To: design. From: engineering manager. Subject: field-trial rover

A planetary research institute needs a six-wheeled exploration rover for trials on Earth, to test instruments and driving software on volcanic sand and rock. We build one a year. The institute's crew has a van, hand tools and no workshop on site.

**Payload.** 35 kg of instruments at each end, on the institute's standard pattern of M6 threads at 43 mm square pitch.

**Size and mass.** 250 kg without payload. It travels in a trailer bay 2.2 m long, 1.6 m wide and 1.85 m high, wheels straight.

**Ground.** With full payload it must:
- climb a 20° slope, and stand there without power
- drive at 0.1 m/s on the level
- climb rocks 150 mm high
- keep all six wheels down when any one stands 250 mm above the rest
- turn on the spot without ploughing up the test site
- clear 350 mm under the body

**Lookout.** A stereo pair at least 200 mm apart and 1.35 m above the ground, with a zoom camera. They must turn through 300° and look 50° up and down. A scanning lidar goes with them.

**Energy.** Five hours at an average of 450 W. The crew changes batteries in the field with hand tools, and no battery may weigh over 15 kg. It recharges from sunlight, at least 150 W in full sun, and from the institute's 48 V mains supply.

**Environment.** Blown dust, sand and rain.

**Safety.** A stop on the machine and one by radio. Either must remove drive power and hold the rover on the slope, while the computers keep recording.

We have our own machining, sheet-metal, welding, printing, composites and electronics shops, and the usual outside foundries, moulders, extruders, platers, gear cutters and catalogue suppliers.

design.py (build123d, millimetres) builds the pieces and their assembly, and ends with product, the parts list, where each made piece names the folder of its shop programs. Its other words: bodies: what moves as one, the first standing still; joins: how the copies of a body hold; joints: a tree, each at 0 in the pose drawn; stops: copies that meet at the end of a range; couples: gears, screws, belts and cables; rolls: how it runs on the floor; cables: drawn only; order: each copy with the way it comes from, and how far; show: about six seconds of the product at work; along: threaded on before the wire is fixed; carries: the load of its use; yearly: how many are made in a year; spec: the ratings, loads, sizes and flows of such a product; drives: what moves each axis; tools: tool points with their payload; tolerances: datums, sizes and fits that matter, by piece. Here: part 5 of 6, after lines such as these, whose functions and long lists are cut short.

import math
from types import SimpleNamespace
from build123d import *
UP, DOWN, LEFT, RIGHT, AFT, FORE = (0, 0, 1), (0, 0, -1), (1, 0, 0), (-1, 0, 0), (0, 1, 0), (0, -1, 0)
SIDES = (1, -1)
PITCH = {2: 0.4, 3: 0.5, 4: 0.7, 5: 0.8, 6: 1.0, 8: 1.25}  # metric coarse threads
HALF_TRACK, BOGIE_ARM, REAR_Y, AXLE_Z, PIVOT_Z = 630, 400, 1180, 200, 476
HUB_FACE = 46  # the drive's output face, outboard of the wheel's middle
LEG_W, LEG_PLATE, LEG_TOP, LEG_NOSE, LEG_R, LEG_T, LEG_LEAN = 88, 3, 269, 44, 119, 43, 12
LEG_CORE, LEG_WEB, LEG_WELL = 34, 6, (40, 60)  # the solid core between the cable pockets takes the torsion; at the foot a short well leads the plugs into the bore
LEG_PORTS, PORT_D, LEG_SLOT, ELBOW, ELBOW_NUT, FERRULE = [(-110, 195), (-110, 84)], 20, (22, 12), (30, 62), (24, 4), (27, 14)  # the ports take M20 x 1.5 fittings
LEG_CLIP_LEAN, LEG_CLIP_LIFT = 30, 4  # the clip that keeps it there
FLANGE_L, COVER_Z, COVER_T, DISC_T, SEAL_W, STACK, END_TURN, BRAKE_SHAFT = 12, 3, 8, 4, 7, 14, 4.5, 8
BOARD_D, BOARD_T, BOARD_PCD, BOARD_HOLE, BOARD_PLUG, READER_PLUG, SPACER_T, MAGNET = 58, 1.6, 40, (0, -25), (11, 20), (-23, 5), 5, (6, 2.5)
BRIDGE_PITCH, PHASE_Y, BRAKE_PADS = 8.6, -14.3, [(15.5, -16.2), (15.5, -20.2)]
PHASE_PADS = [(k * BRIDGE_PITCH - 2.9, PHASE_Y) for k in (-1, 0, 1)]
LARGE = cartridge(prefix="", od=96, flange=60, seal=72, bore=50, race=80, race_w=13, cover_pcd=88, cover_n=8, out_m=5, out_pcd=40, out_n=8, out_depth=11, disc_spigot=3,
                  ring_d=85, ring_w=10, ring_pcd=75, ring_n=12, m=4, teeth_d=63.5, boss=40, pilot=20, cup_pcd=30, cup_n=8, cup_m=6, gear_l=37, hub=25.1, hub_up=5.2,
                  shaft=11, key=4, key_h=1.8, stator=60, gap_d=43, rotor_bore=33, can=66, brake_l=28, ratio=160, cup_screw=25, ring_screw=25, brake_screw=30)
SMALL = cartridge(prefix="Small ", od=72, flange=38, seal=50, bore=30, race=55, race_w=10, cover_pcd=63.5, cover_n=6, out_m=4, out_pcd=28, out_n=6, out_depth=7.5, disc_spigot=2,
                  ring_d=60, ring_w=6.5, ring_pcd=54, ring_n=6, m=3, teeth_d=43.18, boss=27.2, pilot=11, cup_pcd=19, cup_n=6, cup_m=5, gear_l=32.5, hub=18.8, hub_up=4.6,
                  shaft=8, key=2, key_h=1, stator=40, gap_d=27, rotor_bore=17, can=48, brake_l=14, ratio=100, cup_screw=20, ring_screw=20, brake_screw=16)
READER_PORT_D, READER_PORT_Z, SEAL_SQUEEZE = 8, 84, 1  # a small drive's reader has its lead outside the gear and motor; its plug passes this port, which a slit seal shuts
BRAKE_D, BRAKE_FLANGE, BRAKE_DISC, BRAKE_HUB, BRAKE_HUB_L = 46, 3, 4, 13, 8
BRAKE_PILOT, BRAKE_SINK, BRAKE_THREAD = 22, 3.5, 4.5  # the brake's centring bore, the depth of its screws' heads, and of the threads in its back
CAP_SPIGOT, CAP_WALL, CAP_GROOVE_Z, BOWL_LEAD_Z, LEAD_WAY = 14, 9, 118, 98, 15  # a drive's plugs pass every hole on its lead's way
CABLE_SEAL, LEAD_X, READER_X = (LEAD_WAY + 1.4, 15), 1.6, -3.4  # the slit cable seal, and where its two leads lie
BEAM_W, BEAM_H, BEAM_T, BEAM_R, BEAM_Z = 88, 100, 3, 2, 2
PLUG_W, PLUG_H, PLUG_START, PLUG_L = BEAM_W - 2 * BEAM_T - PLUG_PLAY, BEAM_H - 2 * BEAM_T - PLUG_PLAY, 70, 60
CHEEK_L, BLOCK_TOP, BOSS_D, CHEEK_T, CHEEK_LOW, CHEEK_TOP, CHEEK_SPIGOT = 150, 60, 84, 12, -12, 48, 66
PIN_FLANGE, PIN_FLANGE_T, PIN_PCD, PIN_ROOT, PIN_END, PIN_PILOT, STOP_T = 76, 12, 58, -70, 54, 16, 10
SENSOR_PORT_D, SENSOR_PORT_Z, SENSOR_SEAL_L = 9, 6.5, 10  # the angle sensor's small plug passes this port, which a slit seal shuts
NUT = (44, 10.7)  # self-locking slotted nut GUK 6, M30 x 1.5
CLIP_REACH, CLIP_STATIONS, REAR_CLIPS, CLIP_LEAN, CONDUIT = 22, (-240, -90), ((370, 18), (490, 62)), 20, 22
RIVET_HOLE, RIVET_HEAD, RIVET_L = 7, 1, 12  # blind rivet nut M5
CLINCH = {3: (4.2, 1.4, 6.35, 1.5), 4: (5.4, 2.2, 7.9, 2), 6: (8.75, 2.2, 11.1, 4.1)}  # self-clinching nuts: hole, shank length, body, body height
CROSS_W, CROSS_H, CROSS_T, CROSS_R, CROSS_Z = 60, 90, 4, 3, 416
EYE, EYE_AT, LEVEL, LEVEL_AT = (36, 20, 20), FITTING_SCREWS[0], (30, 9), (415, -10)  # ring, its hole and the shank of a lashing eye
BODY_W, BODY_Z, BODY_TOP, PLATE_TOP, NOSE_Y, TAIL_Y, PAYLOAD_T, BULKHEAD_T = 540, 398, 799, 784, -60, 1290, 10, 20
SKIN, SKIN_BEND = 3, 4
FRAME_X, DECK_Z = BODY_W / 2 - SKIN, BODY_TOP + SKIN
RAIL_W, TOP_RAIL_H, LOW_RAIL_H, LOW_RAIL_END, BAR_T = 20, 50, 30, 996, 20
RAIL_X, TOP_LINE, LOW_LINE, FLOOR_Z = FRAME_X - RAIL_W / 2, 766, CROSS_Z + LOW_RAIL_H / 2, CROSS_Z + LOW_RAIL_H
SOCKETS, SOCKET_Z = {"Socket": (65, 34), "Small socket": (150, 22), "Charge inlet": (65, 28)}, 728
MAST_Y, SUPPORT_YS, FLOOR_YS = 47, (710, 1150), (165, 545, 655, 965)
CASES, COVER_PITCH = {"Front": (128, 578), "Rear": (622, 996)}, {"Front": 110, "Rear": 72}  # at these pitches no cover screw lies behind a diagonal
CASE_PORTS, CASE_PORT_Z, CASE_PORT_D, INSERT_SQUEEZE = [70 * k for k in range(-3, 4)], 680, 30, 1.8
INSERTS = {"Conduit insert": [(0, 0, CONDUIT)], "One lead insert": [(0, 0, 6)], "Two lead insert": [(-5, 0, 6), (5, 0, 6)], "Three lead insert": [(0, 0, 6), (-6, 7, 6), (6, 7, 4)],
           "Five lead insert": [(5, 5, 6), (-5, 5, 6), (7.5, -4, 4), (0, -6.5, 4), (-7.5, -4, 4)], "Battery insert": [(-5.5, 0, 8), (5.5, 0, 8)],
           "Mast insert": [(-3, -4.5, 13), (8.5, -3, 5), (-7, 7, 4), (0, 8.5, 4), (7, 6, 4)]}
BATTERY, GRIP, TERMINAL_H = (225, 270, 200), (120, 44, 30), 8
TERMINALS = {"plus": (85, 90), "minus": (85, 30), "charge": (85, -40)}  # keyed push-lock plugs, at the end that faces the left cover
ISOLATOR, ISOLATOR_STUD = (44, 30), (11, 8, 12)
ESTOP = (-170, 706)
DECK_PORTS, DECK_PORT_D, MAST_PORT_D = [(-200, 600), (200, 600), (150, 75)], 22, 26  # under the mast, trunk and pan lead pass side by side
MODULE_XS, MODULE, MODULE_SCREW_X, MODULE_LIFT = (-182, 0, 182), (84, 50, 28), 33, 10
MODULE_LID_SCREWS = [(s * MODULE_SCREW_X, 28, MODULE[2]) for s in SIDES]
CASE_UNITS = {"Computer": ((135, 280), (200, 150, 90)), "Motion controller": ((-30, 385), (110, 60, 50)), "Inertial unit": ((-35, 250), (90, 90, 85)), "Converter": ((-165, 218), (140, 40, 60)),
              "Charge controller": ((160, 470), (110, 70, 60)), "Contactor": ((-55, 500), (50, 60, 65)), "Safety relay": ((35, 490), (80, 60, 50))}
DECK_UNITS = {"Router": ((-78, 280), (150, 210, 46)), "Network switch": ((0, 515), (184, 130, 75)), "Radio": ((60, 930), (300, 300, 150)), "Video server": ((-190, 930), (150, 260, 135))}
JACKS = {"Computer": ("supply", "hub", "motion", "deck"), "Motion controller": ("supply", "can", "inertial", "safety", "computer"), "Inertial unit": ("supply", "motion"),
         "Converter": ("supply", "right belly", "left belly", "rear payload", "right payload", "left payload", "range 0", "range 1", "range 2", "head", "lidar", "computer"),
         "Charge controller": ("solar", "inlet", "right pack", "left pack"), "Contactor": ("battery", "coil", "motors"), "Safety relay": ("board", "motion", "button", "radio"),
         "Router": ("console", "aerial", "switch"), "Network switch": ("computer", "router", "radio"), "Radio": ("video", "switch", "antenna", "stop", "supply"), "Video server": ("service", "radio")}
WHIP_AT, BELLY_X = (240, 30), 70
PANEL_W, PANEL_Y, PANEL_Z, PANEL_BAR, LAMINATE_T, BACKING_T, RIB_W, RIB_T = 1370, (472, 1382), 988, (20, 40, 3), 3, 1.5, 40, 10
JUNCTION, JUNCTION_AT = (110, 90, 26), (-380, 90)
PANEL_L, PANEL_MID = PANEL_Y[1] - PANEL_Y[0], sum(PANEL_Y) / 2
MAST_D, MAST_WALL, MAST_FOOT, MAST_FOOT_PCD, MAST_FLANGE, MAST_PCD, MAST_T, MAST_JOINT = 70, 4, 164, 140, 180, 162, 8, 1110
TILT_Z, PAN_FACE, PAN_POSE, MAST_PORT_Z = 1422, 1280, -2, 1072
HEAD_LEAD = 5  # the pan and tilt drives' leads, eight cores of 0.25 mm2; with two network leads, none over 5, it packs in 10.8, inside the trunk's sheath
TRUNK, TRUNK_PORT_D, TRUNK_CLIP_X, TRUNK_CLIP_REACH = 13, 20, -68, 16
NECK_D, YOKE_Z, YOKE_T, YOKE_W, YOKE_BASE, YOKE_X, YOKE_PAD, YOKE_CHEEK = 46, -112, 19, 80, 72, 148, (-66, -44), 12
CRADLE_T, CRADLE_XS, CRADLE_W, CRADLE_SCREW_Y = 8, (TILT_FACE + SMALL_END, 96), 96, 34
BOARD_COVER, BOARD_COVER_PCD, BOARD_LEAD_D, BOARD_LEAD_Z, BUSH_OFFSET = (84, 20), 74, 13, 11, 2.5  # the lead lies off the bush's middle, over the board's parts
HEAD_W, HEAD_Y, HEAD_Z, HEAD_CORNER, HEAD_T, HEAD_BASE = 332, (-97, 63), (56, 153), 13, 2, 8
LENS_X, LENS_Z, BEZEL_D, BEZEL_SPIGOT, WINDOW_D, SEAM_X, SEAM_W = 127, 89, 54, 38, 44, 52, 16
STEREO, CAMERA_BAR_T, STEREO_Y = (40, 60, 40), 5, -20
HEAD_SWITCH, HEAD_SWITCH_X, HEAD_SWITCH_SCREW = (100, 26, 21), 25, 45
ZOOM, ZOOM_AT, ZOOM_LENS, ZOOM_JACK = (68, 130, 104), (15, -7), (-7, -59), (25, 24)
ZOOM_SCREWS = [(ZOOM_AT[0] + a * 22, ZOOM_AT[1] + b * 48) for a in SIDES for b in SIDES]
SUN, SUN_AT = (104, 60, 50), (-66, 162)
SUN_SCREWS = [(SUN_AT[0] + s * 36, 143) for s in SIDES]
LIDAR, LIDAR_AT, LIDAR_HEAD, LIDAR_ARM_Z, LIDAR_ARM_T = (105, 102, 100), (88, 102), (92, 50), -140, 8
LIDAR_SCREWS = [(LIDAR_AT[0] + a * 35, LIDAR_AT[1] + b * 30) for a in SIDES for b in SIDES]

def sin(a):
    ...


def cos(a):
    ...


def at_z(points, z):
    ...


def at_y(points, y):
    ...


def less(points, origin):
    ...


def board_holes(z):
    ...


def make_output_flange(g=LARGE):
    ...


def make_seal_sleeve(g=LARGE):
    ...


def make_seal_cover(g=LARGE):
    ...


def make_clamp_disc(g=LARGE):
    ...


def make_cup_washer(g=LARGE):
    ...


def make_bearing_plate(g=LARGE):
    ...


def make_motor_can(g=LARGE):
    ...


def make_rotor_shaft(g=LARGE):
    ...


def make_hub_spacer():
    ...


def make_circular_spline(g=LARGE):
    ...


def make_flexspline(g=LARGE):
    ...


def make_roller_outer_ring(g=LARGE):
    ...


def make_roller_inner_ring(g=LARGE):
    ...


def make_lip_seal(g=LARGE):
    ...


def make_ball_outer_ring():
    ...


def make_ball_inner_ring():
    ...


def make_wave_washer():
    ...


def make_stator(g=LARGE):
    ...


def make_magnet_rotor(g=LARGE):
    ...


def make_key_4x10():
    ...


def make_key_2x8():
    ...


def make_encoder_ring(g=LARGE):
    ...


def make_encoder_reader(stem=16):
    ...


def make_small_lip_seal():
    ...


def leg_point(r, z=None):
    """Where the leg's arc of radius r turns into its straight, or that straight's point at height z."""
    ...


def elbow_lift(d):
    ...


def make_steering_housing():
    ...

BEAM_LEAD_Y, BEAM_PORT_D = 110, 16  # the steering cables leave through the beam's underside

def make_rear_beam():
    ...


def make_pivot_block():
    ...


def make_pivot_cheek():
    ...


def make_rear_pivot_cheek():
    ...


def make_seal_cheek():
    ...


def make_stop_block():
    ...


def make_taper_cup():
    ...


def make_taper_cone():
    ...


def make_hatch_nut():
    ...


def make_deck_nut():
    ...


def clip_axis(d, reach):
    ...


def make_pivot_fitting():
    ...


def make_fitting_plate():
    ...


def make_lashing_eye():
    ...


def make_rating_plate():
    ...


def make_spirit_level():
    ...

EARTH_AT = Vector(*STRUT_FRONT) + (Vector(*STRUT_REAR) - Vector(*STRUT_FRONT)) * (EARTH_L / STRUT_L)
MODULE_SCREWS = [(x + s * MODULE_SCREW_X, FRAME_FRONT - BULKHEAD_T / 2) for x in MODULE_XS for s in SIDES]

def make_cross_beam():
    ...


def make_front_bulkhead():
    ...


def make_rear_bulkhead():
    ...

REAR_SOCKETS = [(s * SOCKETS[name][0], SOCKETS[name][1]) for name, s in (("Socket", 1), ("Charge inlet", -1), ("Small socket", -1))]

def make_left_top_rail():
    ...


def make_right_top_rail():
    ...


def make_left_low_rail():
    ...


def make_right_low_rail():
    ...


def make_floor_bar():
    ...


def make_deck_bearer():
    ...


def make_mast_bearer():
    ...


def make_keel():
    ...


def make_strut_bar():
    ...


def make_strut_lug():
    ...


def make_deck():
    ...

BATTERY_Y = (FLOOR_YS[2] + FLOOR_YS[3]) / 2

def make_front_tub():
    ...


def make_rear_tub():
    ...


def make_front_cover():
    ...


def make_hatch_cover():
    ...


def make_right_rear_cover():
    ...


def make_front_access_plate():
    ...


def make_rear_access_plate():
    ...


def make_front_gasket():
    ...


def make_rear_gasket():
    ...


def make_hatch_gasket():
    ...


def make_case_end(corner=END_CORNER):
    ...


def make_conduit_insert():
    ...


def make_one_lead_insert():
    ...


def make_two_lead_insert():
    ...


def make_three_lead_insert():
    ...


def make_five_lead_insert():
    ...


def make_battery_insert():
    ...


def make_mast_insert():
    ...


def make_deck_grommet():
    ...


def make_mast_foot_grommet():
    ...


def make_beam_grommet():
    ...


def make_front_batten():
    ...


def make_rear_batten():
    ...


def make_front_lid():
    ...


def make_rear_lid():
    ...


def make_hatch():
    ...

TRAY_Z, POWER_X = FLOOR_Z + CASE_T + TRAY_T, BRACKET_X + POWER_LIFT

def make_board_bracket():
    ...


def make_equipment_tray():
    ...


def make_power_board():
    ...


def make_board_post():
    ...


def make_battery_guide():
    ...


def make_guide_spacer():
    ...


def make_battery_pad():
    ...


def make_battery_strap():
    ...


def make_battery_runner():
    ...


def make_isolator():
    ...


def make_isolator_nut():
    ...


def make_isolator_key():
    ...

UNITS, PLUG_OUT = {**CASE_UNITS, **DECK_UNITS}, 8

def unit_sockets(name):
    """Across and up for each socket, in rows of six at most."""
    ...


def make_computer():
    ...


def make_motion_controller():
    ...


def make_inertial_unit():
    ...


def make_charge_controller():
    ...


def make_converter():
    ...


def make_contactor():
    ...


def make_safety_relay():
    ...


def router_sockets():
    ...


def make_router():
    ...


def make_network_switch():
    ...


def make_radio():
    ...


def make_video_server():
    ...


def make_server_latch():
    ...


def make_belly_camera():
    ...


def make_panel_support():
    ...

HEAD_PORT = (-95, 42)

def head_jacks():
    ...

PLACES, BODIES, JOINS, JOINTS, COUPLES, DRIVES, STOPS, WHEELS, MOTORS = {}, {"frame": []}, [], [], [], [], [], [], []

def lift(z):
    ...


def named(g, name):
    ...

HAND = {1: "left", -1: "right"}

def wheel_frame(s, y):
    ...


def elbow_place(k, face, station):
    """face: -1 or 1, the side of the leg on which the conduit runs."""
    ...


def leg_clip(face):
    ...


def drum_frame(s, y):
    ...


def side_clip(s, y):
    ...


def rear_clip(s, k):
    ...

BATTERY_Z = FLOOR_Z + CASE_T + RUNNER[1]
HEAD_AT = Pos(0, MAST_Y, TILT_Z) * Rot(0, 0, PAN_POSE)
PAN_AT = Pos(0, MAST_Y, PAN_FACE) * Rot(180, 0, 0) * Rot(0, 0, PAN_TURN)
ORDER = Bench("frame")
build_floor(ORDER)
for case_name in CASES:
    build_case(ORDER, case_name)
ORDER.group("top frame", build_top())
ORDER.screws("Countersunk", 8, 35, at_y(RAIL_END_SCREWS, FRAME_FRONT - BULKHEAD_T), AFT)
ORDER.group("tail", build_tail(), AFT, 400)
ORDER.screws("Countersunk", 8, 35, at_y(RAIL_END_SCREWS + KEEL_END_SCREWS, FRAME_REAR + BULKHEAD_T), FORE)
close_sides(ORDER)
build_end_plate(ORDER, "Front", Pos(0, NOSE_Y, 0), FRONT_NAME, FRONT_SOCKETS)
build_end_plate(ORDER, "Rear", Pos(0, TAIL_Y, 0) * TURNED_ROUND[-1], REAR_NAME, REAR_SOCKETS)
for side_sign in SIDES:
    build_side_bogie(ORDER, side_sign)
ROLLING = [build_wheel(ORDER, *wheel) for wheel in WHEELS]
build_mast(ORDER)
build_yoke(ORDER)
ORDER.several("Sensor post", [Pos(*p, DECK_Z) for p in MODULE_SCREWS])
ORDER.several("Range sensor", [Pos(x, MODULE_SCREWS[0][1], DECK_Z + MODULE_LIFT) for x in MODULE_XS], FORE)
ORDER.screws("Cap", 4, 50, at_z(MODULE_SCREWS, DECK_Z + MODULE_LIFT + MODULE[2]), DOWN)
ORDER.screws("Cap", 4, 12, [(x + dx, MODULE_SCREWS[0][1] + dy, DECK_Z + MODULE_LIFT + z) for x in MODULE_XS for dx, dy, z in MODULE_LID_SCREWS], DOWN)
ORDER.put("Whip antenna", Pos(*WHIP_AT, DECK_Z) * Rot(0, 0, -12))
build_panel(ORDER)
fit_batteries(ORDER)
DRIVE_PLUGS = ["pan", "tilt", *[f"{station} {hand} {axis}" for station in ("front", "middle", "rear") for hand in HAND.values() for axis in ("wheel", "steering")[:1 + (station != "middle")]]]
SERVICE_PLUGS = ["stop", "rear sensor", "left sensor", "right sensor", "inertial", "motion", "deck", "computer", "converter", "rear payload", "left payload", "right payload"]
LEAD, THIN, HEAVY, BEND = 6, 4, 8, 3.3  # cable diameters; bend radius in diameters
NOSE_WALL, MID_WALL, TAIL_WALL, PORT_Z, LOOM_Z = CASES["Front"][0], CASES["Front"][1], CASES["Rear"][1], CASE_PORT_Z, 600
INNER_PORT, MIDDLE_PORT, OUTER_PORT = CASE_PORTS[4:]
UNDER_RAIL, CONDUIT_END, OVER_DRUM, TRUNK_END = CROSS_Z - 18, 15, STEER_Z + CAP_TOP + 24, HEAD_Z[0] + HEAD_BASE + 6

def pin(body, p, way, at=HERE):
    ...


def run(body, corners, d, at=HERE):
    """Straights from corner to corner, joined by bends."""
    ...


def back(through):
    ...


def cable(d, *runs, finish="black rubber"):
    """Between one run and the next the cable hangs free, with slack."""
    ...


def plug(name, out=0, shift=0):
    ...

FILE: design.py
def from_board(name, shift=0):
    """Out of a plug and, but for the top row, up to the loom; those of the lowest row pass in front of the others."""
    knee = plug(name, 60 if name in SERVICE_PLUGS else 40, shift)
    riser = [(knee[0] + dx, knee[1], LOOM_Z + 36) for dx in (0, 30)]
    return run("frame", [plug(name, 0, shift), knee] + riser * (name not in DRIVE_PLUGS), HEAVY)


def unit_socket(name, jack, out=0, z=None):
    """A socket on a bought box, or a point in front of it."""
    ((x, y), size), (sx, sz) = UNITS[name], unit_sockets(name)[jack]
    return (x + sx, y - size[1] / 2 - PLUG_OUT - out, z or sz + (TRAY_Z if name in CASE_UNITS else DECK_Z))


def rise_from(name, jack, d, z=LOOM_Z):
    """Out of a socket and up; those of a lower row pass in front of the upper."""
    out = BEND * d + 8 * (JACKS[name].index(jack) < len(JACKS[name]) - 6)
    return [unit_socket(name, jack), unit_socket(name, jack, out), unit_socket(name, jack, out, z)]


def from_unit(name, jack, d):
    return run("frame", rise_from(name, jack, d, TRAY_Z + 100), d)


def port(x, y, insert="Conduit", k=0):
    """On the line of an insert's k-th hole."""
    dx, dz, _ = INSERTS[insert + " insert"][k]
    return (x + dx, y, PORT_Z + dz)


def mirrored(s, points):
    return [(s * x, y, z) for x, y, z in points]

def clip_pin(body, at, sense, rise=RIVET_HEAD):
    return pin(body, at_y([clip_axis(CONDUIT, CLIP_REACH)], 0)[0], (0, sense, 0), at * lift(rise))


def wire_motor(g, body, at):
    """Phase and brake leads: they pass the driver board's hole and are soldered from above. Their glass sleeving and the output encoder lead's are left off"""
    coil, board, places, d = g.stack_z + STACK + END_TURN, g.board_z + BOARD_T, ((-1.2, -0.3), (0, -1.2), (1.2, -0.3)), 0.9 if g.side_leads else 1.3
    for (x, y), pad, colour in zip(places, PHASE_PADS, ("red", "yellow", "blue")):
        y += BOARD_HOLE[1]
        start = [(x, 1.8 - g.stator / 2, coil - END_TURN / 2), (x, y, coil - END_TURN / 2)] if g.side_leads else [(x, y, coil)]
        cable(d, run(body, [*start, (x, y, board + 5), (*pad, board + 5), (*pad, board)], d, at), finish=colour + " rubber")
    for s, pad in zip((-1, 1), BRAKE_PADS):
        x, y = 0.6 * s, BOARD_HOLE[1] + 1.1
        cable(1, run(body, [(x, -BRAKE_D / 2, g.tail_z - 6), (x, y, g.tail_z - 4), (x, y, board + 3.6), (*pad, board + 3.6), (*pad, board)], 1, at))
    if g is SMALL:  # the output encoder's lead: along the back of the housing, in through its seal, round the can and over the board's edge
        r, lane = g.od / 2, (g.can + g.ring_d) / 4
        outside = run(body, [(r, 0, g.reader_z), (r + 7, 0, g.reader_z), (r + 7, 0, READER_PORT_Z), (r - 5, 0, READER_PORT_Z)], 2, at)
        inside = [pin(body, (lane * cos(a), lane * sin(a), READER_PORT_Z), (-sin(a), cos(a), 0), at) for a in (20, 60, 100, 140)]
        edge = (-BOARD_D / 2 - 1.2, READER_PLUG[1])
        cable(2, outside, *inside, run(body, [(*edge, g.tail_z), (*edge, board + 7), (*READER_PLUG, board + 7)], 2, at))


def wire_leg(body, s, y, face, station):
    """The lead from the elbow down the leg's pocket to the wheel's driver. Gives the conduit's end in the elbow."""
    at, knee, lane = wheel_frame(s, y), leg_point(LEG_R - LEG_T / 2), face * (LEG_CORE + LEAD + 1) / 2
    fitting, stand = elbow_place(0, face, station), elbow_lift(ELBOW[0])
    (x, z), board, well = LEG_PORTS[0], HUB_FACE - LARGE.board_z - BOARD_T - 4, leg_point(LEG_R - LEG_T / 2, LEG_WELL[1] + 8)
    cable(LEAD, run(body, [(26, 0, stand), (0, 0, stand), (0, 0, -5)], LEAD, at * fitting),
          run(body, [(x - 8, lane, z - 30), (knee[0], lane, knee[1]), (well[0], lane, well[1]), (board, face * BOARD_PLUG[0], 36), (board, face * BOARD_PLUG[0], BOARD_PLUG[1])], LEAD, at))
    return run(body, [(ELBOW[1] + FERRULE[1], 0, stand), (26, 0, stand)], 0, at * fitting)


def wire_drum(body, at):
    """The reader's lead in a steering drum. Gives the drive's cable from its board to the inside of the beam."""
    z, top, end, reader = BOWL_LEAD_Z, LARGE.board_z + BOARD_T + 4, PLUG_START + PLUG_L, LARGE.reader_z
    cable(3, run(body, [(0, 54, reader), (0, PLUG_START + 28, reader), (READER_X, PLUG_START + 28, z), (READER_X, 44, z), (READER_PLUG[0], 32, top), (*READER_PLUG, top)], 3, at))
    return run(body, [(*BOARD_PLUG, top), (BOARD_PLUG[0], 42, top), (LEAD_X, 37, z), (LEAD_X, end + 5, z)], LEAD, at)


def nose(k, y):
    """The way through the k-th hole of the nose wall's outer insert, to y."""
    return [port(OUTER_PORT, NOSE_WALL + 10, "Five lead", k), port(OUTER_PORT, y, "Five lead", k)]


def wire_side(s):
    hand, bogie, x = HAND[s], HAND[s] + " bogie", s * HALF_TRACK
    for name, px in (("front ", INNER_PORT), ("middle ", MIDDLE_PORT)):
        cable(LEAD, from_board(name + hand + " wheel"), pin("frame", port(s * px, NOSE_WALL + CONDUIT_END), FORE))
    under = [port(INNER_PORT, NOSE_WALL + CONDUIT_END), port(INNER_PORT, 50), (INNER_PORT, 50, UNDER_RAIL), (310, 50, UNDER_RAIL), (395, 50, 462), (450, 50, 474)]
    leg = "front " + hand + " leg"
    cable(CONDUIT, run("frame", mirrored(s, under), CONDUIT), pin(bogie, (s * 545, 30, 572), (s * 0.6, -0.55, 0.6)),
          *[clip_pin(bogie, side_clip(s, y), s) for y in CLIP_STATIONS[::-1]], pin(bogie, (x, -BOGIE_ARM - 15, OVER_DRUM), FORE),
          pin(leg, (x + s * 2, -BOGIE_ARM - 98, 580), (-s * 0.05, 0, -1)), wire_leg(leg, s, -BOGIE_ARM, -s, "front"))
    under = [port(MIDDLE_PORT, NOSE_WALL + CONDUIT_END), port(MIDDLE_PORT, 52), (MIDDLE_PORT, 82, UNDER_RAIL), (310, 82, UNDER_RAIL), (400, 82, 468), (420, 82, 484)]
    cable(CONDUIT, run("frame", mirrored(s, under), CONDUIT), pin(bogie, (s * 520, 235, 578), (s * 0.1, 1, 0)), wire_leg(bogie, s, BOGIE_ARM, -s, "middle"))
    for d, name, k, y in ((LEAD, f"front {hand} steering", 0, 102), (THIN, hand + " sensor", 2, 112)):
        way_out = [from_board(name), run("frame", mirrored(s, [*nose(k, y), (nose(k, y)[0][0], y, CROSS_Z - 8), (300, y, CROSS_Z - 8), (380, y + 12, 470)]), d)]
        if d == LEAD:
            inside = [(HALF_TRACK - 50, BEAM_LEAD_Y, 462), (HALF_TRACK, BEAM_LEAD_Y, 446), (HALF_TRACK, BEAM_LEAD_Y, 556), (HALF_TRACK, -232, 556)]
            cable(d, *way_out, run(bogie, mirrored(s, inside), d), back(wire_drum(bogie, drum_frame(s, -BOGIE_ARM))))
        else:
            cap = HALF_TRACK + BEAM_W / 2 + CHEEK_T + SENSOR_PORT_Z
            cable(d, *way_out, run(bogie, mirrored(s, [(HALF_TRACK - 60, 120, 452), (HALF_TRACK - 10, 90, 432), (cap, 0, 416), (cap, 0, PIVOT_Z - 18)]), d))
    z = FLOOR_Z - BAR_T - 13
    cable(THIN, from_unit("Converter", hand + " belly", THIN), run("frame", mirrored(s, [*nose(3, 112), (OUTER_PORT, 112, 520), (BELLY_X, 112, z), (BELLY_X, FLOOR_YS[0] - 20, z)]), THIN))
    for d, start, k, kind in ((LEAD, from_board(hand + " payload"), 1, "Socket"), (THIN, from_unit("Converter", hand + " payload", THIN), 4, "Small socket")):
        cable(d, start, run("frame", mirrored(s, nose(k, 95)), d), pin("frame", (s * SOCKETS[kind][0], NOSE_Y + PAYLOAD_T + 8, SOCKET_Z), FORE), finish="grey rubber")


def wire_tail(s):
    hand, bogie, leg, x = HAND[s], "rear bogie", "rear " + HAND[s] + " leg", s * HALF_TRACK
    between = [[port(INNER_PORT, y, "Two lead", k) for y in (MID_WALL - 30, CASES["Rear"][0] + 20)] for k in (0, 1)]
    cable(LEAD, from_board(f"rear {hand} wheel"), run("frame", mirrored(s, between[1]), LEAD), pin("frame", port(s * INNER_PORT, TAIL_WALL - CONDUIT_END), AFT))
    clip = clip_pin(leg, wheel_frame(s, REAR_Y) * leg_clip(s), s, LEG_CLIP_LIFT)
    (cx, cy, cz), knee = clip[0][1], 44
    down = [(cx + s * knee * cos(LEG_CLIP_LEAN), cy, z) for z in (570, cz + knee * sin(LEG_CLIP_LEAN))]
    cable(CONDUIT, run("frame", mirrored(s, [port(INNER_PORT, TAIL_WALL - CONDUIT_END), port(INNER_PORT, 1075), (INNER_PORT, 1075, 580)]), CONDUIT), pin(bogie, (s * 255, 1120, 480), (s, 0.05, 0.12)),
          *[clip_pin(bogie, rear_clip(s, k), -s, 0) for k in (0, 1)], pin(bogie, (x, REAR_Y - 12, OVER_DRUM), (s * 0.85, 0.5, 0.12)), run(leg, [*down, (cx, cy, cz)], CONDUIT), wire_leg(leg, s, REAR_Y, s, "rear"))
    inside = [(BEAM_LEAD_Y, REAR_Y - 60, 458), (BEAM_LEAD_Y, REAR_Y, 448), (BEAM_LEAD_Y, REAR_Y, 556), (300, REAR_Y, 556)]
    cable(LEAD, from_board(f"rear {hand} steering"), run("frame", mirrored(s, [port(MIDDLE_PORT, MID_WALL - 30), port(MIDDLE_PORT, 1030), (MIDDLE_PORT - 20, 1030, 560)]), LEAD),
          run(bogie, mirrored(s, inside), LEAD), back(wire_drum(bogie, drum_frame(s, REAR_Y))))
    top, over, stud_y = BATTERY_Z + BATTERY[2] + TERMINAL_H, PORT_Z + 38, CASES["Rear"][1] - SKIN - ISOLATOR[1] - ISOLATOR_STUD[2] / 2
    plus, minus, socket = [[(s * BATTERY[0] / 2 + tx, BATTERY_Y + ty, z) for z in (high, top)] for (tx, ty), high in zip(TERMINALS.values(), (over, over, PORT_Z + 25))]
    stud_out, stud_in = [[(s * (OUTER_PORT + k * ISOLATOR_STUD[0]), stud_y, z) for z in (over, PORT_Z + ISOLATOR_STUD[1] / 2)] for k in SIDES]
    cable(HEAVY, run("frame", plus[::-1] + stud_in, HEAVY), finish="red rubber")
    for k, pole, end, finish in ((1, "plus", stud_out, "red rubber"), (0, "minus", minus, "black rubber")):
        way = mirrored(s, [port(OUTER_PORT, y, "Battery", k) for y in (MID_WALL - 30, 655)])
        cable(HEAVY, from_board(pole, 4 * s), run("frame", [*way, (way[0][0], 740, PORT_Z + 25), *end], HEAVY), finish=finish)
    cable(LEAD, from_unit("Charge controller", hand + " pack", LEAD), run("frame", [*mirrored(s, between[0] + [(INNER_PORT - 5, 700, PORT_Z + 25)]), *socket], LEAD), finish="orange rubber")


def aft(k, d, y=TAIL_WALL + 20):
    """Through the k-th hole of the three middle ports, and over the batteries."""
    return run("frame", [port(0, MID_WALL - 30, "Five lead", k), port(0, y, "Five lead", k)], d)


def rise(k, x, y):
    """Through the k-th hole of a three lead insert, then between the two cases up through the deck."""
    through = mirrored(-1, [port(math.copysign(MIDDLE_PORT, -x), at, "Three lead", k) for at in (MID_WALL - 20, y + 2)])
    return [*through, (x, y, BODY_TOP - 30), (x, y, DECK_Z + 20)]


def up_mast(k, x, z, d):
    return run("frame", [port(0, NOSE_WALL + 10, "Mast", k), port(0, MAST_Y, "Mast", k), (x, MAST_Y, BODY_TOP - 40), (x, MAST_Y, z)], d)


def wire_cases():
    links = [("Converter", "supply", "converter", LEAD), ("Computer", "supply", "computer", LEAD), ("Inertial unit", "supply", "inertial", THIN), ("Motion controller", "supply", "motion", THIN),
             ("Motion controller", "can", "can", LEAD), ("Contactor", "battery", "to contactor", HEAVY), ("Contactor", "motors", "from contactor", HEAVY), ("Contactor", "coil", "coil", THIN),
             ("Safety relay", "board", "stop", LEAD)]
    for unit, jack, name, d in links:
        cable(d, run("frame", rise_from(unit, jack, d), d), back(from_board(name)), finish="red rubber" if d == HEAVY else "grey rubber")
    for a, b in ((("Computer", "motion"), ("Motion controller", "computer")), (("Inertial unit", "motion"), ("Motion controller", "inertial")), (("Computer", "hub"), ("Converter", "computer")),
                 (("Motion controller", "safety"), ("Safety relay", "motion"))):
        cable(THIN, run("frame", rise_from(*a, THIN, LOOM_Z - 48) + rise_from(*b, THIN, LOOM_Z - 48)[::-1], THIN), finish="blue rubber")
    rear_face, cap = TAIL_Y - PAYLOAD_T, REAR_Y - BEAM_W / 2 - CHEEK_T - SENSOR_PORT_Z
    cable(THIN, from_unit("Safety relay", "button", THIN), aft(4, THIN), run("frame", [(ESTOP[0], rear_face - 60, ESTOP[1]), (ESTOP[0], TAIL_Y + 23, ESTOP[1])], THIN), finish="yellow rubber")
    cable(THIN, from_board("rear sensor"), aft(3, THIN), run("rear bogie", [(60, cap, PIVOT_Z + 70), (60, cap, PIVOT_Z), (18, cap, PIVOT_Z)], THIN))
    # the rear plate's sockets: payload supply, charging inlet, payload network
    starts = ((LEAD, from_board("rear payload"), 1), (LEAD, from_unit("Charge controller", "inlet", LEAD), 0), (THIN, from_unit("Converter", "rear payload", THIN), 2))
    for (x, _), (d, start, k) in zip(REAR_SOCKETS, starts):
        cable(d, start, aft(k, d), pin("frame", (-x, rear_face - 8, SOCKET_Z), AFT), finish="grey rubber")


def wire_deck():
    (rx, ry), (lx, ly), (fx, fy) = DECK_PORTS
    box_x, box_y = JUNCTION_AT[0] + 30, PANEL_MID + JUNCTION_AT[1] - JUNCTION[1] / 2
    box_z = PANEL_Z + PANEL_BAR[1] - JUNCTION[2] / 2
    cable(LEAD, from_unit("Charge controller", "solar", LEAD), run("frame", rise(1, rx - 4, ry), LEAD), pin("frame", (rx - 50, ry + 110, DECK_Z + 110), (-0.5, 1, 0.1)),
          run("frame", [(box_x, box_y - 70, PANEL_Z - 50), (box_x, box_y - 50, box_z), (box_x, box_y, box_z)], LEAD))
    cable(THIN, from_unit("Computer", "deck", THIN), run("frame", rise(2, rx + 4, ry), THIN), pin("frame", (-140, 440, DECK_Z + 70), (0.5, -1, -0.2)),
          pin("frame", unit_socket("Network switch", "computer"), AFT), finish="white rubber")
    cable(LEAD, from_board("deck"), run("frame", rise(1, lx - 4, ly), LEAD), pin("frame", unit_socket("Radio", "supply"), AFT), finish="red rubber")
    cable(THIN, from_unit("Safety relay", "radio", THIN), run("frame", rise(2, lx + 4, ly), THIN), pin("frame", unit_socket("Radio", "stop"), AFT), finish="yellow rubber")
    d, a, b = THIN + 1, ("Radio", "video"), ("Video server", "radio")
    cable(d, run("frame", [unit_socket(*a), unit_socket(*a, 20), unit_socket(*b, 40), unit_socket(*b)], d))
    cable(d, run("frame", rise_from("Radio", "switch", d, DECK_Z + 125) + rise_from("Network switch", "radio", d, DECK_Z + 125)[::-1], d))
    ((x, y), (w, *_)), (dy, dz), a = DECK_UNITS["Router"], router_sockets()[-1], ("Network switch", "router")
    x, (_, front, z) = x - w / 2 - 2 * PLUG_OUT, unit_socket(*a, 22)
    cable(d, run("frame", [(x, y + dy, DECK_Z + dz), (x - 22, y + dy, DECK_Z + dz), (x - 22, front, z), unit_socket(*a, 22), unit_socket(*a)], d))
    cable(3, run("frame", [unit_socket("Radio", "antenna"), unit_socket("Radio", "antenna", 30), (125, 660, DECK_Z + 4), (125, 300, DECK_Z + 4), (WHIP_AT[0], 110, DECK_Z + 4), (WHIP_AT[0], WHIP_AT[1] + 7, DECK_Z + 10)], 3))
    for k, x in enumerate(MODULE_XS):
        jack = (x + MODULE[0] / 2 - 14, MODULE_SCREWS[0][1] + MODULE[1] - 4, DECK_Z + MODULE_LIFT + MODULE[2] / 2)
        hx = fx + 5 * (k - 1)
        up = run("frame", [port(0, NOSE_WALL + 10, "Mast", k + 2), port(0, NOSE_WALL - 25, "Mast", k + 2), (hx, fy, BODY_TOP - 60), (hx, fy, DECK_Z + 10)], THIN)
        over = [pin("frame", (30, 128, DECK_Z + 30), RIGHT), pin("frame", (-110, 95, DECK_Z + 12), (-1, -0.7, 0))], [pin("frame", (90, 24, DECK_Z + 52), (-1, -0.5, 0)), pin("frame", (52, 9, DECK_Z + 44), (-1, 0, -0.4)), pin("frame", (34, 16, DECK_Z + 30), (-1, 0.1, -0.7))], [pin("frame", (190, 60, DECK_Z + 55), (1, -0.5, 0))]
        cable(THIN, from_unit("Converter", f"range {k}", THIN), up, *over[k], pin("frame", jack, FORE))


def wire_head():
    """The head's switch joins cameras and sun sensor to the trunk."""
    y, z = STEREO_Y + HEAD_SWITCH[1] / 2 + PLUG_OUT, HEAD_Z[0] + HEAD_BASE + CAMERA_BAR_T
    back_y, lens_z, sun_z = STEREO_Y + STEREO[1] / 2, LENS_Z + 10, SUN_SCREWS[0][1]
    right, left = [[(s * LENS_X, back_y + k, lens_z) for k in (14, 0)] for s in (-1, 1)]
    ends = [right, [(HEAD_PORT[0] + 40, HEAD_PORT[1], 92), (*HEAD_PORT, 92), (*HEAD_PORT, TRUNK_END)], [(*ZOOM_JACK, HEAD_Z[0] + HEAD_BASE)],
            [(SUN_AT[0] + 60, 45, sun_z), (SUN_AT[0], 45, sun_z), (SUN_AT[0], HEAD_Y[1], sun_z)], left]
    for (x, dz), end, out in zip(head_jacks(), ends, (14, 36, ZOOM_JACK[1] - y, 30, 14)):
        cable(3, run("head", [(HEAD_SWITCH_X + x, y, z + dz), (HEAD_SWITCH_X + x, y + out, z + dz), *end], 3, HEAD_AT))


def wire_mast():
    beside = run("frame", [(0, MAST_Y + 16, z) for z in (DECK_Z + 120, MAST_JOINT - 10)], 0)  # it leaves the trunk room for its bend
    cable(HEAD_LEAD, from_board("pan"), up_mast(1, 7, DECK_Z + 20, HEAD_LEAD), beside, pin("frame", (*BOARD_PLUG, SMALL.board_z + BOARD_T), DOWN, PAN_AT))
    (x, y), (cx, cy) = HEAD_PORT, clip_axis(TRUNK, TRUNK_CLIP_REACH)
    cx, cy = TRUNK_CLIP_X - cx, YOKE_W / 2 + cy
    loop = [pin("frame", (-MAST_D / 2, MAST_Y, MAST_PORT_Z), RIGHT), pin("frame", (-150, MAST_Y - 10, 1046), (-1, 0, -0.05)), pin("frame", (-232, MAST_Y - 10, 1120), (0.05, 0, 1)),
            pin("yoke", (-125, 25, -190), (1, 0.1, 0.6), HEAD_AT), run("yoke", [(cx, cy, YOKE_Z - 4), (cx, cy, -80), (cx - 2, cy + 14, -66)], TRUNK, HEAD_AT)]
    for d, start in ((HEAD_LEAD, from_board("tilt")), (THIN, from_unit("Converter", "head", THIN)), (THIN, from_unit("Converter", "lidar", THIN))):  # the trunk's three leads
        cable(d, start, pin("frame", port(0, NOSE_WALL + 10, "Mast"), FORE), finish="blue rubber")
    cable(TRUNK, up_mast(0, -3, DECK_Z + 120, TRUNK), pin("frame", (10, MAST_Y, MAST_PORT_Z - 45), UP), *loop, run("head", [(x, 100, -30), (x, 100, -4), (x, y, 28), (x, y, TRUNK_END)], TRUNK, HEAD_AT))
    lead = CRADLE_XS[0] + CRADLE_T + BOARD_LEAD_Z + BUSH_OFFSET
    cable(HEAD_LEAD, run("head", [(x, 73, 12), (-70, 73, 0), (lead, 73, 0), (lead, BOARD_PLUG[0] + 12, 0), (lead, *BOARD_PLUG)], HEAD_LEAD, HEAD_AT))
    cable(THIN, pin("yoke", (cx, cy, YOKE_Z - 4), (0.6, 0.6, -1), HEAD_AT), pin("yoke", (LIDAR_AT[0] - LIDAR[0] / 2, LIDAR_AT[1], LIDAR_ARM_Z - LIDAR[2] / 2), LEFT, HEAD_AT))


for side_sign in SIDES:
    wire_side(side_sign)
    wire_tail(side_sign)
wire_cases()
wire_deck()
wire_mast()
wire_head()
for motor_place in MOTORS:
    wire_motor(*motor_place)
# the earthing strap hangs from the left strut and drags on the ground; a flat braid, drawn round
cable(9, *[pin("frame", EARTH_AT + step, way) for step, way in (((0, 0, CROSS_Z - 8), DOWN), ((18, 35, 130), (0, 0.25, -1)), ((18, 135, 5), (-0.3, 1, 0)), ((-38, 235, 5), (-0.6, 1, 0)))])

# ---------------------------------------------------------------- pieces
AL, SHEET, STEEL = "aluminium 6061-T6", "aluminium 5052-H32", "stainless steel 303"
BRIGHT, PALE, BLACK, WHITE = "anodised aluminium", "#c9ccce paint", "#1d2026 anodised aluminium", "#e6e8ea paint"
MADE = [
    (AL, BRIGHT, ["Wheel housing", "Small housing", "Housing lid", "Bearing plate", "Small bearing plate", "Motor can", "Small motor can", "Steering housing", "Steering bowl", "Steering cap", "Rim half", "Valve rim half", "Hub cap", "Tilt cap",
                  "Leg", "Leg port plate", "Leg cover", "Middle post", "Side beam", "Rear beam", "Cross beam", "Front bulkhead", "Rear bulkhead", "Front plate", "Rear plate", "Left top rail", "Right top rail", "Left low rail",
                  "Right low rail", "Floor bar", "Deck bearer", "Mast bearer", "Keel", "Stop cheek", "Stop block", "Strut bar", "Strut lug", "Strut", "Side post", "Front diagonal", "Rear diagonal", "Packer", "Nose gusset", "Front batten",
                  "Rear batten", "Battery runner", "Battery guide", "Battery strap", "Equipment tray", "Panel backing", "Pan neck", "Camera bar", "Lens bezel"]),
    (AL, BLACK, ["Seal cover", "Small seal cover", "Wheel hub", "Pivot block", "Pivot cheek", "Rear pivot cheek", "Seal cheek", "Pivot cap", "Pivot fitting", "Fitting plate", "Side stop plate", "Pivot shim", "Front name plate", "Rear name plate", "Panel support",
                 "Panel long bar", "Panel short bar", "Panel rib", "Mast foot", "Mast flange", "Mast tube", "Foot gusset", "Flange gusset", "Socket gusset", "Pan socket", "Yoke", "Drive cheek", "Idler cheek", "Idler stub",
                 "Drive cradle", "Idler cradle", "Board cover", "Head base", "Lidar arm"]),
    (AL, PALE, ["Hatch"]),
    ("aluminium 7075-T6", BRIGHT, ["Output flange", "Small output flange", "Clamp disc", "Small clamp disc"]),
    (SHEET, BRIGHT, ["Deck", "Board bracket"]),
    (SHEET, PALE, ["Front tub", "Rear tub", "Case end", "Front lid", "Rear lid", "Front cover", "Hatch cover", "Rear cover", "Right rear cover", "Front access plate", "Rear access plate"]),
    (SHEET, WHITE, ["Head wall", "Head roof", "Head back", "Seam strip"]),
    (STEEL, "stainless steel", ["Rotor shaft", "Small rotor shaft", "Hub spacer"]),
    ("alloy steel 42CrMo4", "nickel", ["Pivot pin"]),  # its bar is bought quenched and tempered, 30 HRC
    ("stainless steel 304", "stainless steel", ["Cup washer", "Small cup washer"]),
    ("stainless steel 420", "ground steel", ["Seal sleeve", "Small seal sleeve"]),
    ("rubber EPDM", "black rubber", ["Front gasket", "Rear gasket", "Hatch gasket"]),
    ("FR4", "green", ["Driver board", "Power board"]),
]


def thread(d, a, b, male=False, pitch=None):
    return {"male": male, "d": d, "pitch": pitch or PITCH[d], "from": list(a), "to": list(b)}


def tapped(d, points, way, depth):
    return [thread(d, p, [a + depth * b for a, b in zip(p, way)]) for p in points]


def bought(name, material, finish, grams, threads=None):
    return {"bought": name, "material": material, "finish": finish, "grams": grams, **({"threads": threads} if threads else {})}


def cartridge_parts(g, gear, bearing, motor, seal, brake, encoder, grams):
    parts = [("Circular spline", gear, "cast iron", "grey steel"), ("Flexspline", gear, "alloy steel", "bright steel"), ("Wave generator", gear, "bearing steel", "bright steel"),
             ("Roller outer ring", bearing, "bearing steel", "ground steel"), ("Roller inner ring", bearing, "bearing steel", "ground steel"),
             ("Stator", motor, "laminated silicon steel", "copper"), ("Magnet rotor", motor, "steel ring with neodymium magnets", "nickel"), ("Lip seal", seal, "rubber NBR", "black rubber"),
             ("Brake body", brake, "mild steel S235", "zinc steel"), ("Brake disc", brake, "steel hub, aluminium disc with linings", "black"),
             ("Encoder ring", encoder, "stainless steel 430", "black"), ("Encoder reader", encoder, "stainless steel 304", "stainless steel")]
    threads = {"Brake body": tapped(3, board_holes(g.brake_l), DOWN, BRAKE_THREAD)}
    return {named(g, name): bought(*rest, mass, threads.get(name)) for (name, *rest), mass in zip(parts, grams)}


def socket_parts(name, sold_as, grams):
    d = SOCKETS[name][1] - 8.2
    return {name: bought(sold_as, "brass", "nickel", grams, [thread(d, (0, 0, 0), (0, 0, -PAYLOAD_T - 8), True, 1)]), name + " nut": bought(sold_as, "brass", "nickel", grams / 6, [thread(d, (0, 0, 0), (0, 0, 4), pitch=1)])}


ESTOP_NAME, LIDAR_NAME = "emergency stop station 72 x 72, 42 mm head, 2 NC", "scanning lidar, 270 degrees, 12 V 10 W, IP67"
TAPER_NAME, SERVER_NAME = "taper roller bearing 32006, 30 x 55 x 17", "sealed video server 24 V 20 W"
ISOLATOR_NAME, ELBOW_NAME = "battery isolator switch 100 A with key, for a hole of 30", "right-angle conduit fitting 22, M20 x 1.5, IP68, with seals and ferrule"
ELBOW_THREAD = [thread(PORT_D, (0, 0, 0), (0, 0, -LEG_PLATE - ELBOW_NUT[1] - 2), True, 1.5)]
BOUGHT = {
    **cartridge_parts(LARGE, "strain wave reducer, cup component set 25, 160 to 1, 67 N m, boss for 8 x M6", "crossed roller bearing 50 x 80 x 13, 20.9 kN", "frameless torque motor 60 x 14, bore 33, 0.7 N m, 24 V 5 A",
                      "radial shaft seal 60 x 72 x 7, NBR, with dust lip", "spring-applied brake 0.5 N m, 24 V 7 W, bore 8, 46 x 28, flange with centring bore 22, back tapped M3", "magnetic encoder ring and reader 63, absolute 17 bit, 3.3 V",
                      (210, 84, 126, 157, 113, 180, 69, 14, 212, 13, 10, 4)),
    **cartridge_parts(SMALL, "strain wave reducer, cup component set 17, 100 to 1, 24 N m, boss for 6 x M5, hub with keyway", "crossed roller bearing 30 x 55 x 10, 8.4 kN", "frameless torque motor 40 x 14, bore 17, 0.17 N m, 24 V 1.5 A",
                      "radial shaft seal 38 x 50 x 7, NBR, with dust lip", "flat spring-applied brake 0.2 N m, 24 V 5 W, bore 8, 46 x 14, flange with centring bore 22, back tapped M3", "magnetic encoder ring and reader 43, absolute 17 bit, 3.3 V",
                      (68, 31, 51, 68, 52, 85, 38, 8, 105, 13, 7, 3.5)),
    "Ball outer ring": {"bought": "BEARING 6801"}, "Ball inner ring": {"bought": "BEARING 6801"}, "Idler outer ring": {"bought": "BEARING 6002"}, "Idler inner ring": {"bought": "BEARING 6002"},
    "Wave washer": {**bought("wave spring washer for bearings of 21, 20.6 x 17 x 0.2, 2 high when free", "spring steel", "blackened steel", 0.2), "flexible": True},
    "Dowel": {"bought": "ISO2338 4x12"}, "Stop pin": bought("hardened and ground pin 6 f7 x 20", "stainless steel 420", "ground steel", 4.4),
    "Key 4x10": bought("parallel key DIN 6885 A 4 x 4 x 10", "steel C45", "bright steel", 1.2), "Key 2x8": bought("parallel key DIN 6885 A 2 x 2 x 8", "steel C45", "bright steel", 0.3),
    "End washer": bought("large washer 3.2 x 14 x 1", "stainless steel 304", "stainless steel", 1.2), "Encoder magnet": {"bought": "MAGNET 6x2.5"},
    "Bowl seal": bought("O-ring 86 x 1.5, NBR", "rubber NBR", "black rubber", 0.6), "Cap seal": bought("O-ring 126 x 1.5, NBR", "rubber NBR", "black rubber", 0.9),
    "Tyre": bought("knobbly all-terrain tyre 16 x 6-7 with tube", "rubber NR", "#46433f rubber", 3600),
    "Cable seal": bought("slit sealing insert 15 for two cables, 6 and 3", "rubber NBR", "black rubber", 3), "Slot plug": bought("oval blind grommet 22 x 12, 3 mm panel", "rubber EPDM", "black rubber", 1.7),
    "Tyre valve": bought("bent tyre valve of the inner tube, with cap", "rubber EPDM", "black rubber", 12),  # a brass stem on a rubber foot
    "Conduit elbow": bought(ELBOW_NAME, "PA6", "#33363c plastic", 38, ELBOW_THREAD), "Elbow ferrule": bought(ELBOW_NAME, "brass", "nickel", 20),
    "Lead elbow": bought("right-angle conduit fitting 18, M20 x 1.5, IP68, with seal and blanking cap", "PA6", "#33363c plastic", 26, ELBOW_THREAD),
    "Elbow nut": bought("gland lock nut M20 x 1.5", "brass", "nickel", 6, [thread(PORT_D, (0, 0, 0), (0, 0, ELBOW_NUT[1]), pitch=1.5)]),
    "Drain plug": bought("drain and breather plug M5 with sintered filter", "stainless steel 303", "stainless steel", 2, [thread(5, (0, 0, 0), (0, 0, -6), True)]),
    "Conduit clip": bought("P-clip 22", "stainless steel 304", "stainless steel", 14), "Clip spacer": bought("aluminium spacer 5.5 x 10 x 4", "aluminium", BRIGHT, 0.6),
    **{name: bought("slit sealing grommet IP65 for a hole of 30, cables " + ", ".join(f"{d:g}" for *_, d in holes), "rubber EPDM", "black rubber", 6) for name, holes in INSERTS.items()},
    "Mast foot grommet": bought("rubber grommet 20 for a hole of 26", "rubber EPDM", "black rubber", 2.5),
    "Deck grommet": bought("rubber grommet 16 for a hole of 22", "rubber EPDM", "black rubber", 2), "Beam grommet": bought("slit rubber grommet 6 for a hole of 16", "rubber EPDM", "black rubber", 1.7),
    "Mast grommet": bought("rubber grommet 14 for a hole of 20, 5 mm wall", "rubber EPDM", "black rubber", 1.5), "Head grommet": bought("rubber grommet 14 for a hole of 20, 8 mm wall", "rubber EPDM", "black rubber", 2),
    "Lead bush": bought("slit sealing insert 13 for one cable of 5", "rubber NBR", "black rubber", 2), "Trunk clip": bought("P-clip 13", "stainless steel 304", "stainless steel", 7),
    "Rivet nut": bought("blind rivet nut M5, flat head, sheet 0.5-3, steel", "zinc steel", "zinc steel", 2, [thread(5, (0, 0, -6.5), (0, 0, -RIVET_L))]),
    **{name: bought(f"self-clinching nut M{m}, knurled", "zinc steel", "zinc steel", grams, [thread(m, (0, 0, -CLINCH[m][1]), (0, 0, CLINCH[m][3]))]) for name, m, grams in (("Hatch nut", 3, 0.4), ("Deck nut", 4, 0.8), ("Rim nut", 6, 2.7))},
    "Taper cup": bought(TAPER_NAME, "bearing steel", "ground steel", 52), "Taper cone": bought(TAPER_NAME, "bearing steel", "ground steel", 118),
    "Slotted nut": bought("self-locking slotted nut GUK 6, M30 x 1.5, nylon insert", "steel C45", "zinc steel", 55, [thread(30, (0, 0, 0), (0, 0, NUT[1]), pitch=1.5)]),
    "Lashing eye": bought("eye bolt M8 x 20, ring 36", "stainless steel 304", "stainless steel", 50, [thread(8, (0, 0, 0), (0, 0, -EYE[2]), True)]),
    "Spirit level": bought("round spirit level 30 x 9", "aluminium", BLACK, 12), "Mast strap": bought("hook-and-loop strap 15 wide", "fabric", "black", 3),
    "Angle sensor": bought("magnetic angle sensor 36, absolute 14 bit, CAN, 24 V, with GH 4 socket", "aluminium", "black", 40),
    "Battery": bought("lithium-ion battery 25.9 V 50 Ah with 80 A fuse, protection, thermistor, keyed power sockets, fused charging socket, guide grooves and handles", "aluminium case", "#2b3a55 paint", 13000),
    "Isolator": bought(ISOLATOR_NAME, "PA6-GF30", "black plastic", 110, [thread(CASE_PORT_D - 0.2, (0, 0, 0), (0, 0, 9), True, 1.5)]),
    "Isolator nut": bought(ISOLATOR_NAME, "PA6-GF30", "black plastic", 3, [thread(CASE_PORT_D - 0.2, (0, 0, 0), (0, 0, 4), pitch=1.5)]), "Isolator key": bought(ISOLATOR_NAME, "PA6-GF30", "#c0281e plastic", 8),

    "Computer": bought("fanless vision computer 24 V 60 W", "aluminium", BLACK, 3800), "Motion controller": bought("motion controller with 4 CAN ports, 24 V 5 W", "aluminium", BRIGHT, 650),
    "Inertial unit": bought("fibre-optic inertial unit 24 V 12 W", "aluminium", "#b9a15c paint", 900), "Charge controller": bought("buck-boost charge controller for 7 lithium-ion cells: solar and 48 V inputs that block back-feed, two outputs of 24 V 10 A", "aluminium", "#24559c paint", 600),
    "Converter": bought("sensor hub: DC converter 24 V to 12 V 150 W with network switch, 11 ports, each limited to 2 A", "aluminium", BRIGHT, 500), "Contactor": bought("DC contactor 100 A, coil 24 V 4 W", "PA6-GF30", "black plastic", 350),
    "Safety relay": bought("safety relay, three two-channel inputs, monitored reset, two contacts of 6 A, 24 V 3 W", "PA6-GF30", "#e8b818 plastic", 250),
    "Head switch": bought("network switch, 5 ports, passing on 12 V, 2 W", "aluminium", BRIGHT, 90),
    "Router": bought("outdoor wireless router with built-in antennas, 12 V 10 W", "ASA", WHITE, 900), "Network switch": bought("sealed network switch, 8 ports, 24 V 8 W", "aluminium", WHITE, 1400),
    "Radio": bought("data radio 2.4 GHz with two-channel stop receiver, 24 V 40 W", "aluminium", BLACK, 7500),
    "Video server": bought(SERVER_NAME, "aluminium", BLACK, 3200), "Server latch": bought(SERVER_NAME, "stainless steel 304", "stainless steel", 55),
    "Range sensor": bought("range sensor 12 V 2 W", "aluminium", "#3a3742 paint", 220, tapped(4, MODULE_LID_SCREWS, DOWN, 13)),
    "Whip antenna": bought("whip antenna 2.4 GHz with swivel foot", "PA6", "black plastic", 25, [thread(6, (0, 0, 0), (0, 0, -12), True)]),
    "Belly camera": bought("sealed camera 12 V 2 W", "aluminium", BLACK, 110, [thread(6, (0, 0, 0), (0, 0, 12), True)]),
    **socket_parts("Socket", "circular panel socket, shell 17, socket contacts, keying N, 20 A, with cap", 60), **socket_parts("Small socket", "circular panel socket, shell 9, network, with cap", 22),
    **socket_parts("Charge inlet", "circular panel inlet, shell 13, pin contacts, keying B, 48 V 13 A, with cap", 38),
    # the stop button and the isolators' keys move inside their units, and are drawn as they stand in use
    "Stop base": bought(ESTOP_NAME, "PC", "light grey plastic", 70), "Stop lid": bought(ESTOP_NAME, "PC", "#e8b818 plastic", 90), "Stop button": bought(ESTOP_NAME, "PC", "#c0281e plastic", 25),
    "Solar laminate": bought("solar laminate 54 cells, 30 V 200 W", "glass", "#aab6c4 paint", 10500),
    "Stereo camera": bought("network camera with lens, 12 V 3 W", "aluminium", BLACK, 260, tapped(4, [(0, k, 0) for k in (-15, 15)], UP, 9)),
    "Zoom camera": bought("sealed zoom camera 12 V 6 W", "aluminium", BLACK, 1200, tapped(4, less(at_z(ZOOM_SCREWS, 0), (*ZOOM_AT, 0)), DOWN, 9)),
    "Sun sensor": bought("sun sensor 12 V 1 W", "aluminium", "#d5d3c8 paint", 350, tapped(4, [(x - SUN_AT[0], 0, z - SUN_AT[1]) for x, z in SUN_SCREWS], AFT, 9)),
    "Lidar body": bought(LIDAR_NAME, "aluminium", "#b4b6ac paint", 900, tapped(5, less(at_z(LIDAR_SCREWS, 0), (*LIDAR_AT, 0)), DOWN, 10)), "Lidar hood": bought(LIDAR_NAME, "PC", "black plastic", 200),
    "Window": bought("glass window 42 x 3", "glass", "#4a505c glass", 10),
    "Board post": bought("spacer sleeve 3.2 x 6 x 9", "PA6", "white plastic", 0.2), "Sensor post": bought("aluminium spacer 4.5 x 9 x 10", "aluminium", BRIGHT, 1.3), "Lidar post": bought("aluminium spacer 6.6 x 14 x 20", "aluminium", BRIGHT, 6.5),
    "Board spacer": bought("aluminium spacer 3.2 x 6 x 5", "aluminium", BRIGHT, 0.3), "Guide spacer": bought("aluminium spacer 6.6 x 20 x 30", "aluminium", BRIGHT, 23),
    "Plug dowel": bought("hollow dowel 8 m6 x 6.3 x 7, hardened", "stainless steel 420", "ground steel", 1), "Battery pad": bought("self-adhesive rubber pad 20 x 20 x 5", "rubber EPDM", "black rubber", 2.4),
    "Reader seal": bought("slit sealing insert 8 for one cable of 2", "rubber NBR", "black rubber", 0.4), "Sensor seal": bought("slit sealing insert 9 for one cable of 4", "rubber NBR", "black rubber", 0.8),
    "Drum band": bought("flat rubber sealing band 130 x 9 x 1", "rubber EPDM", "black rubber", 4.5), "Rating plate": bought("self-adhesive aluminium rating plate 68 x 48 x 0.5", "aluminium", WHITE, 4.4),
    "Lock nut": {"bought": "ISO7040 M6"},
}
STANDARDS = {"Cap": "ISO4762", "Button": "ISO7380", "Countersunk": "ISO10642"}
# Cap screws are class 12.9, zinc-flake coated, the others A2-70. Screws go in with threadlocker, the faces of housings, lids, leg plates, pivot cheeks and caps with liquid gasket
SCREWS = {name: {"bought": f"{STANDARDS[name.split()[0]]} {name.split()[2]}", "finish": "zinc steel" if name.startswith("Cap") else "stainless steel"} for name in PLACES if " screw " in name}
PIECES = {name: {"folder": name.lower().replace(" ", "_"), "material": material, "finish": finish} for material, finish, names in MADE for name in names}
PIECES["Pivot pin"]["threads"] = [thread(30, (0, 0, BEAM_W / 2 - BEAM_T), (0, 0, PIN_END), True, 1.5)]


def copies(name, piece):
    return [at * piece for at in PLACES[name]]


if __name__ == "__main__":
    assembly = Compound(children=[
        *copies("Cross beam", make_cross_beam()),  # Cross beam
        *copies("Spirit level", make_spirit_level()),  # Spirit level
        *copies("Rating plate", make_rating_plate()),  # Rating plate
        *copies("Pivot fitting", make_pivot_fitting()),  # Pivot fitting
        *copies("Fitting plate", make_fitting_plate()),  # Fitting plate
        *copies("Lashing eye", make_lashing_eye()),  # Lashing eye
        *copies("Strut lug", make_strut_lug()),  # Strut lug
        *copies("Left low rail", make_left_low_rail()),  # Left low rail
        *copies("Right low rail", make_right_low_rail()),  # Right low rail
        *copies("Front bulkhead", make_front_bulkhead()),  # Front bulkhead
        *copies("Floor bar", make_floor_bar()),  # Floor bar
        *copies("Keel", make_keel()),  # Keel
        *copies("Strut bar", make_strut_bar()),  # Strut bar
        *copies("Belly camera", make_belly_camera()),  # Belly camera
        *copies("Front tub", make_front_tub()),  # Front tub
        *copies("Hatch nut", make_hatch_nut()),  # Hatch nut
        *copies("Case end", make_case_end()),  # Case end
        *copies("Five lead insert", make_five_lead_insert()),  # Five lead insert
        *copies("Two lead insert", make_two_lead_insert()),  # Two lead insert
        *copies("Three lead insert", make_three_lead_insert()),  # Three lead insert
        *copies("Battery insert", make_battery_insert()),  # Battery insert
        *copies("Mast insert", make_mast_insert()),  # Mast insert
        *copies("Conduit insert", make_conduit_insert()),  # Conduit insert
        *copies("Front batten", make_front_batten()),  # Front batten
        *copies("Front gasket", make_front_gasket()),  # Front gasket
        *copies("Front cover", make_front_cover()),  # Front cover
        *copies("Hatch cover", make_hatch_cover()),  # Hatch cover
        *copies("Front access plate", make_front_access_plate()),  # Front access plate
        *copies("Hatch gasket", make_hatch_gasket()),  # Hatch gasket
        *copies("Hatch", make_hatch()),  # Hatch
        *copies("Equipment tray", make_equipment_tray()),  # Equipment tray
        *copies("Computer", make_computer()),  # Computer
        *copies("Motion controller", make_motion_controller()),  # Motion controller
        *copies("Inertial unit", make_inertial_unit()),  # Inertial unit
        *copies("Converter", make_converter()),  # Converter
        *copies("Charge controller", make_charge_controller()),  # Charge controller
        *copies("Contactor", make_contactor()),  # Contactor
        *copies("Safety relay", make_safety_relay()),  # Safety relay
        *copies("Board bracket", make_board_bracket()),  # Board bracket
        *copies("Board post", make_board_post()),  # Board post
        *copies("Power board", make_power_board()),  # Power board
        *copies("Front lid", make_front_lid()),  # Front lid
        *copies("Rear tub", make_rear_tub()),  # Rear tub
        *copies("Battery runner", make_battery_runner()),  # Battery runner
        *copies("One lead insert", make_one_lead_insert()),  # One lead insert
        *copies("Rear batten", make_rear_batten()),  # Rear batten
        *copies("Rear gasket", make_rear_gasket()),  # Rear gasket
        *copies("Right rear cover", make_right_rear_cover()),  # Right rear cover
        *copies("Rear access plate", make_rear_access_plate()),  # Rear access plate
        *copies("Guide spacer", make_guide_spacer()),  # Guide spacer
        *copies("Battery guide", make_battery_guide()),  # Battery guide
        *copies("Battery strap", make_battery_strap()),  # Battery strap
        *copies("Battery pad", make_battery_pad()),  # Battery pad
        *copies("Isolator", make_isolator()),  # Isolator
        *copies("Isolator nut", make_isolator_nut()),  # Isolator nut
        *copies("Isolator key", make_isolator_key()),  # Isolator key
        *copies("Rear lid", make_rear_lid()),  # Rear lid
        *copies("Mast bearer", make_mast_bearer()),  # Mast bearer
        *copies("Left top rail", make_left_top_rail()),  # Left top rail
        *copies("Right top rail", make_right_top_rail()),  # Right top rail
        *copies("Deck bearer", make_deck_bearer()),  # Deck bearer
        *copies("Stop block", make_stop_block()),  # Stop block
        *copies("Deck", make_deck()),  # Deck
        *copies("Deck nut", make_deck_nut()),  # Deck nut
        *copies("Deck grommet", make_deck_grommet()),  # Deck grommet
        *copies("Mast foot grommet", make_mast_foot_grommet()),  # Mast foot grommet
        *copies("Router", make_router()),  # Router
        *copies("Network switch", make_network_switch()),  # Network switch
        *copies("Radio", make_radio()),  # Radio
        *copies("Video server", make_video_server()),  # Video server
        *copies("Server latch", make_server_latch()),  # Server latch
        *copies("Panel support", make_panel_support()),  # Panel support
        *copies("Rear bulkhead", make_rear_bulkhead()),  # Rear bulkhead
        *copies("Rear beam", make_rear_beam()),  # Rear beam
        *copies("Beam grommet", make_beam_grommet()),  # Beam grommet
        *copies("Pivot block", make_pivot_block()),  # Pivot block
        *copies("Taper cup", make_taper_cup()),  # Taper cup
        *copies("Taper cone", make_taper_cone()),  # Taper cone
        *copies("Pivot cheek", make_pivot_cheek()),  # Pivot cheek
        *copies("Rear pivot cheek", make_rear_pivot_cheek()),  # Rear pivot cheek
        *copies("Seal cheek", make_seal_cheek()),  # Seal cheek
        *copies("Small lip seal", make_small_lip_seal()),  # Small lip seal
        *copies("Steering housing", make_steering_housing()),  # Steering housing
        *copies("Roller outer ring", make_roller_outer_ring()),  # Roller outer ring
        *copies("Roller inner ring", make_roller_inner_ring()),  # Roller inner ring
        *copies("Seal cover", make_seal_cover()),  # Seal cover
        *copies("Lip seal", make_lip_seal()),  # Lip seal
        *copies("Output flange", make_output_flange()),  # Output flange
        *copies("Seal sleeve", make_seal_sleeve()),  # Seal sleeve
        *copies("Clamp disc", make_clamp_disc()),  # Clamp disc
        *copies("Encoder ring", make_encoder_ring()),  # Encoder ring
        *copies("Encoder reader", make_encoder_reader()),  # Encoder reader
        *copies("Flexspline", make_flexspline()),  # Flexspline
        *copies("Cup washer", make_cup_washer()),  # Cup washer
        *copies("Circular spline", make_circular_spline()),  # Circular spline
        *copies("Rotor shaft", make_rotor_shaft()),  # Rotor shaft
        *copies("Magnet rotor", make_magnet_rotor()),  # Magnet rotor
        *copies("Ball outer ring", make_ball_outer_ring()),  # Ball outer ring
        *copies("Ball inner ring", make_ball_inner_ring()),  # Ball inner ring
        *copies("Hub spacer", make_hub_spacer()),  # Hub spacer
        *copies("Key 4x10", make_key_4x10()),  # Key 4x10
        *copies("Key 2x8", make_key_2x8()),  # Key 2x8
        *copies("Bearing plate", make_bearing_plate()),  # Bearing plate
        *copies("Motor can", make_motor_can()),  # Motor can
        *copies("Wave washer", make_wave_washer()),  # Wave washer
        *copies("Stator", make_stator()),  # Stator
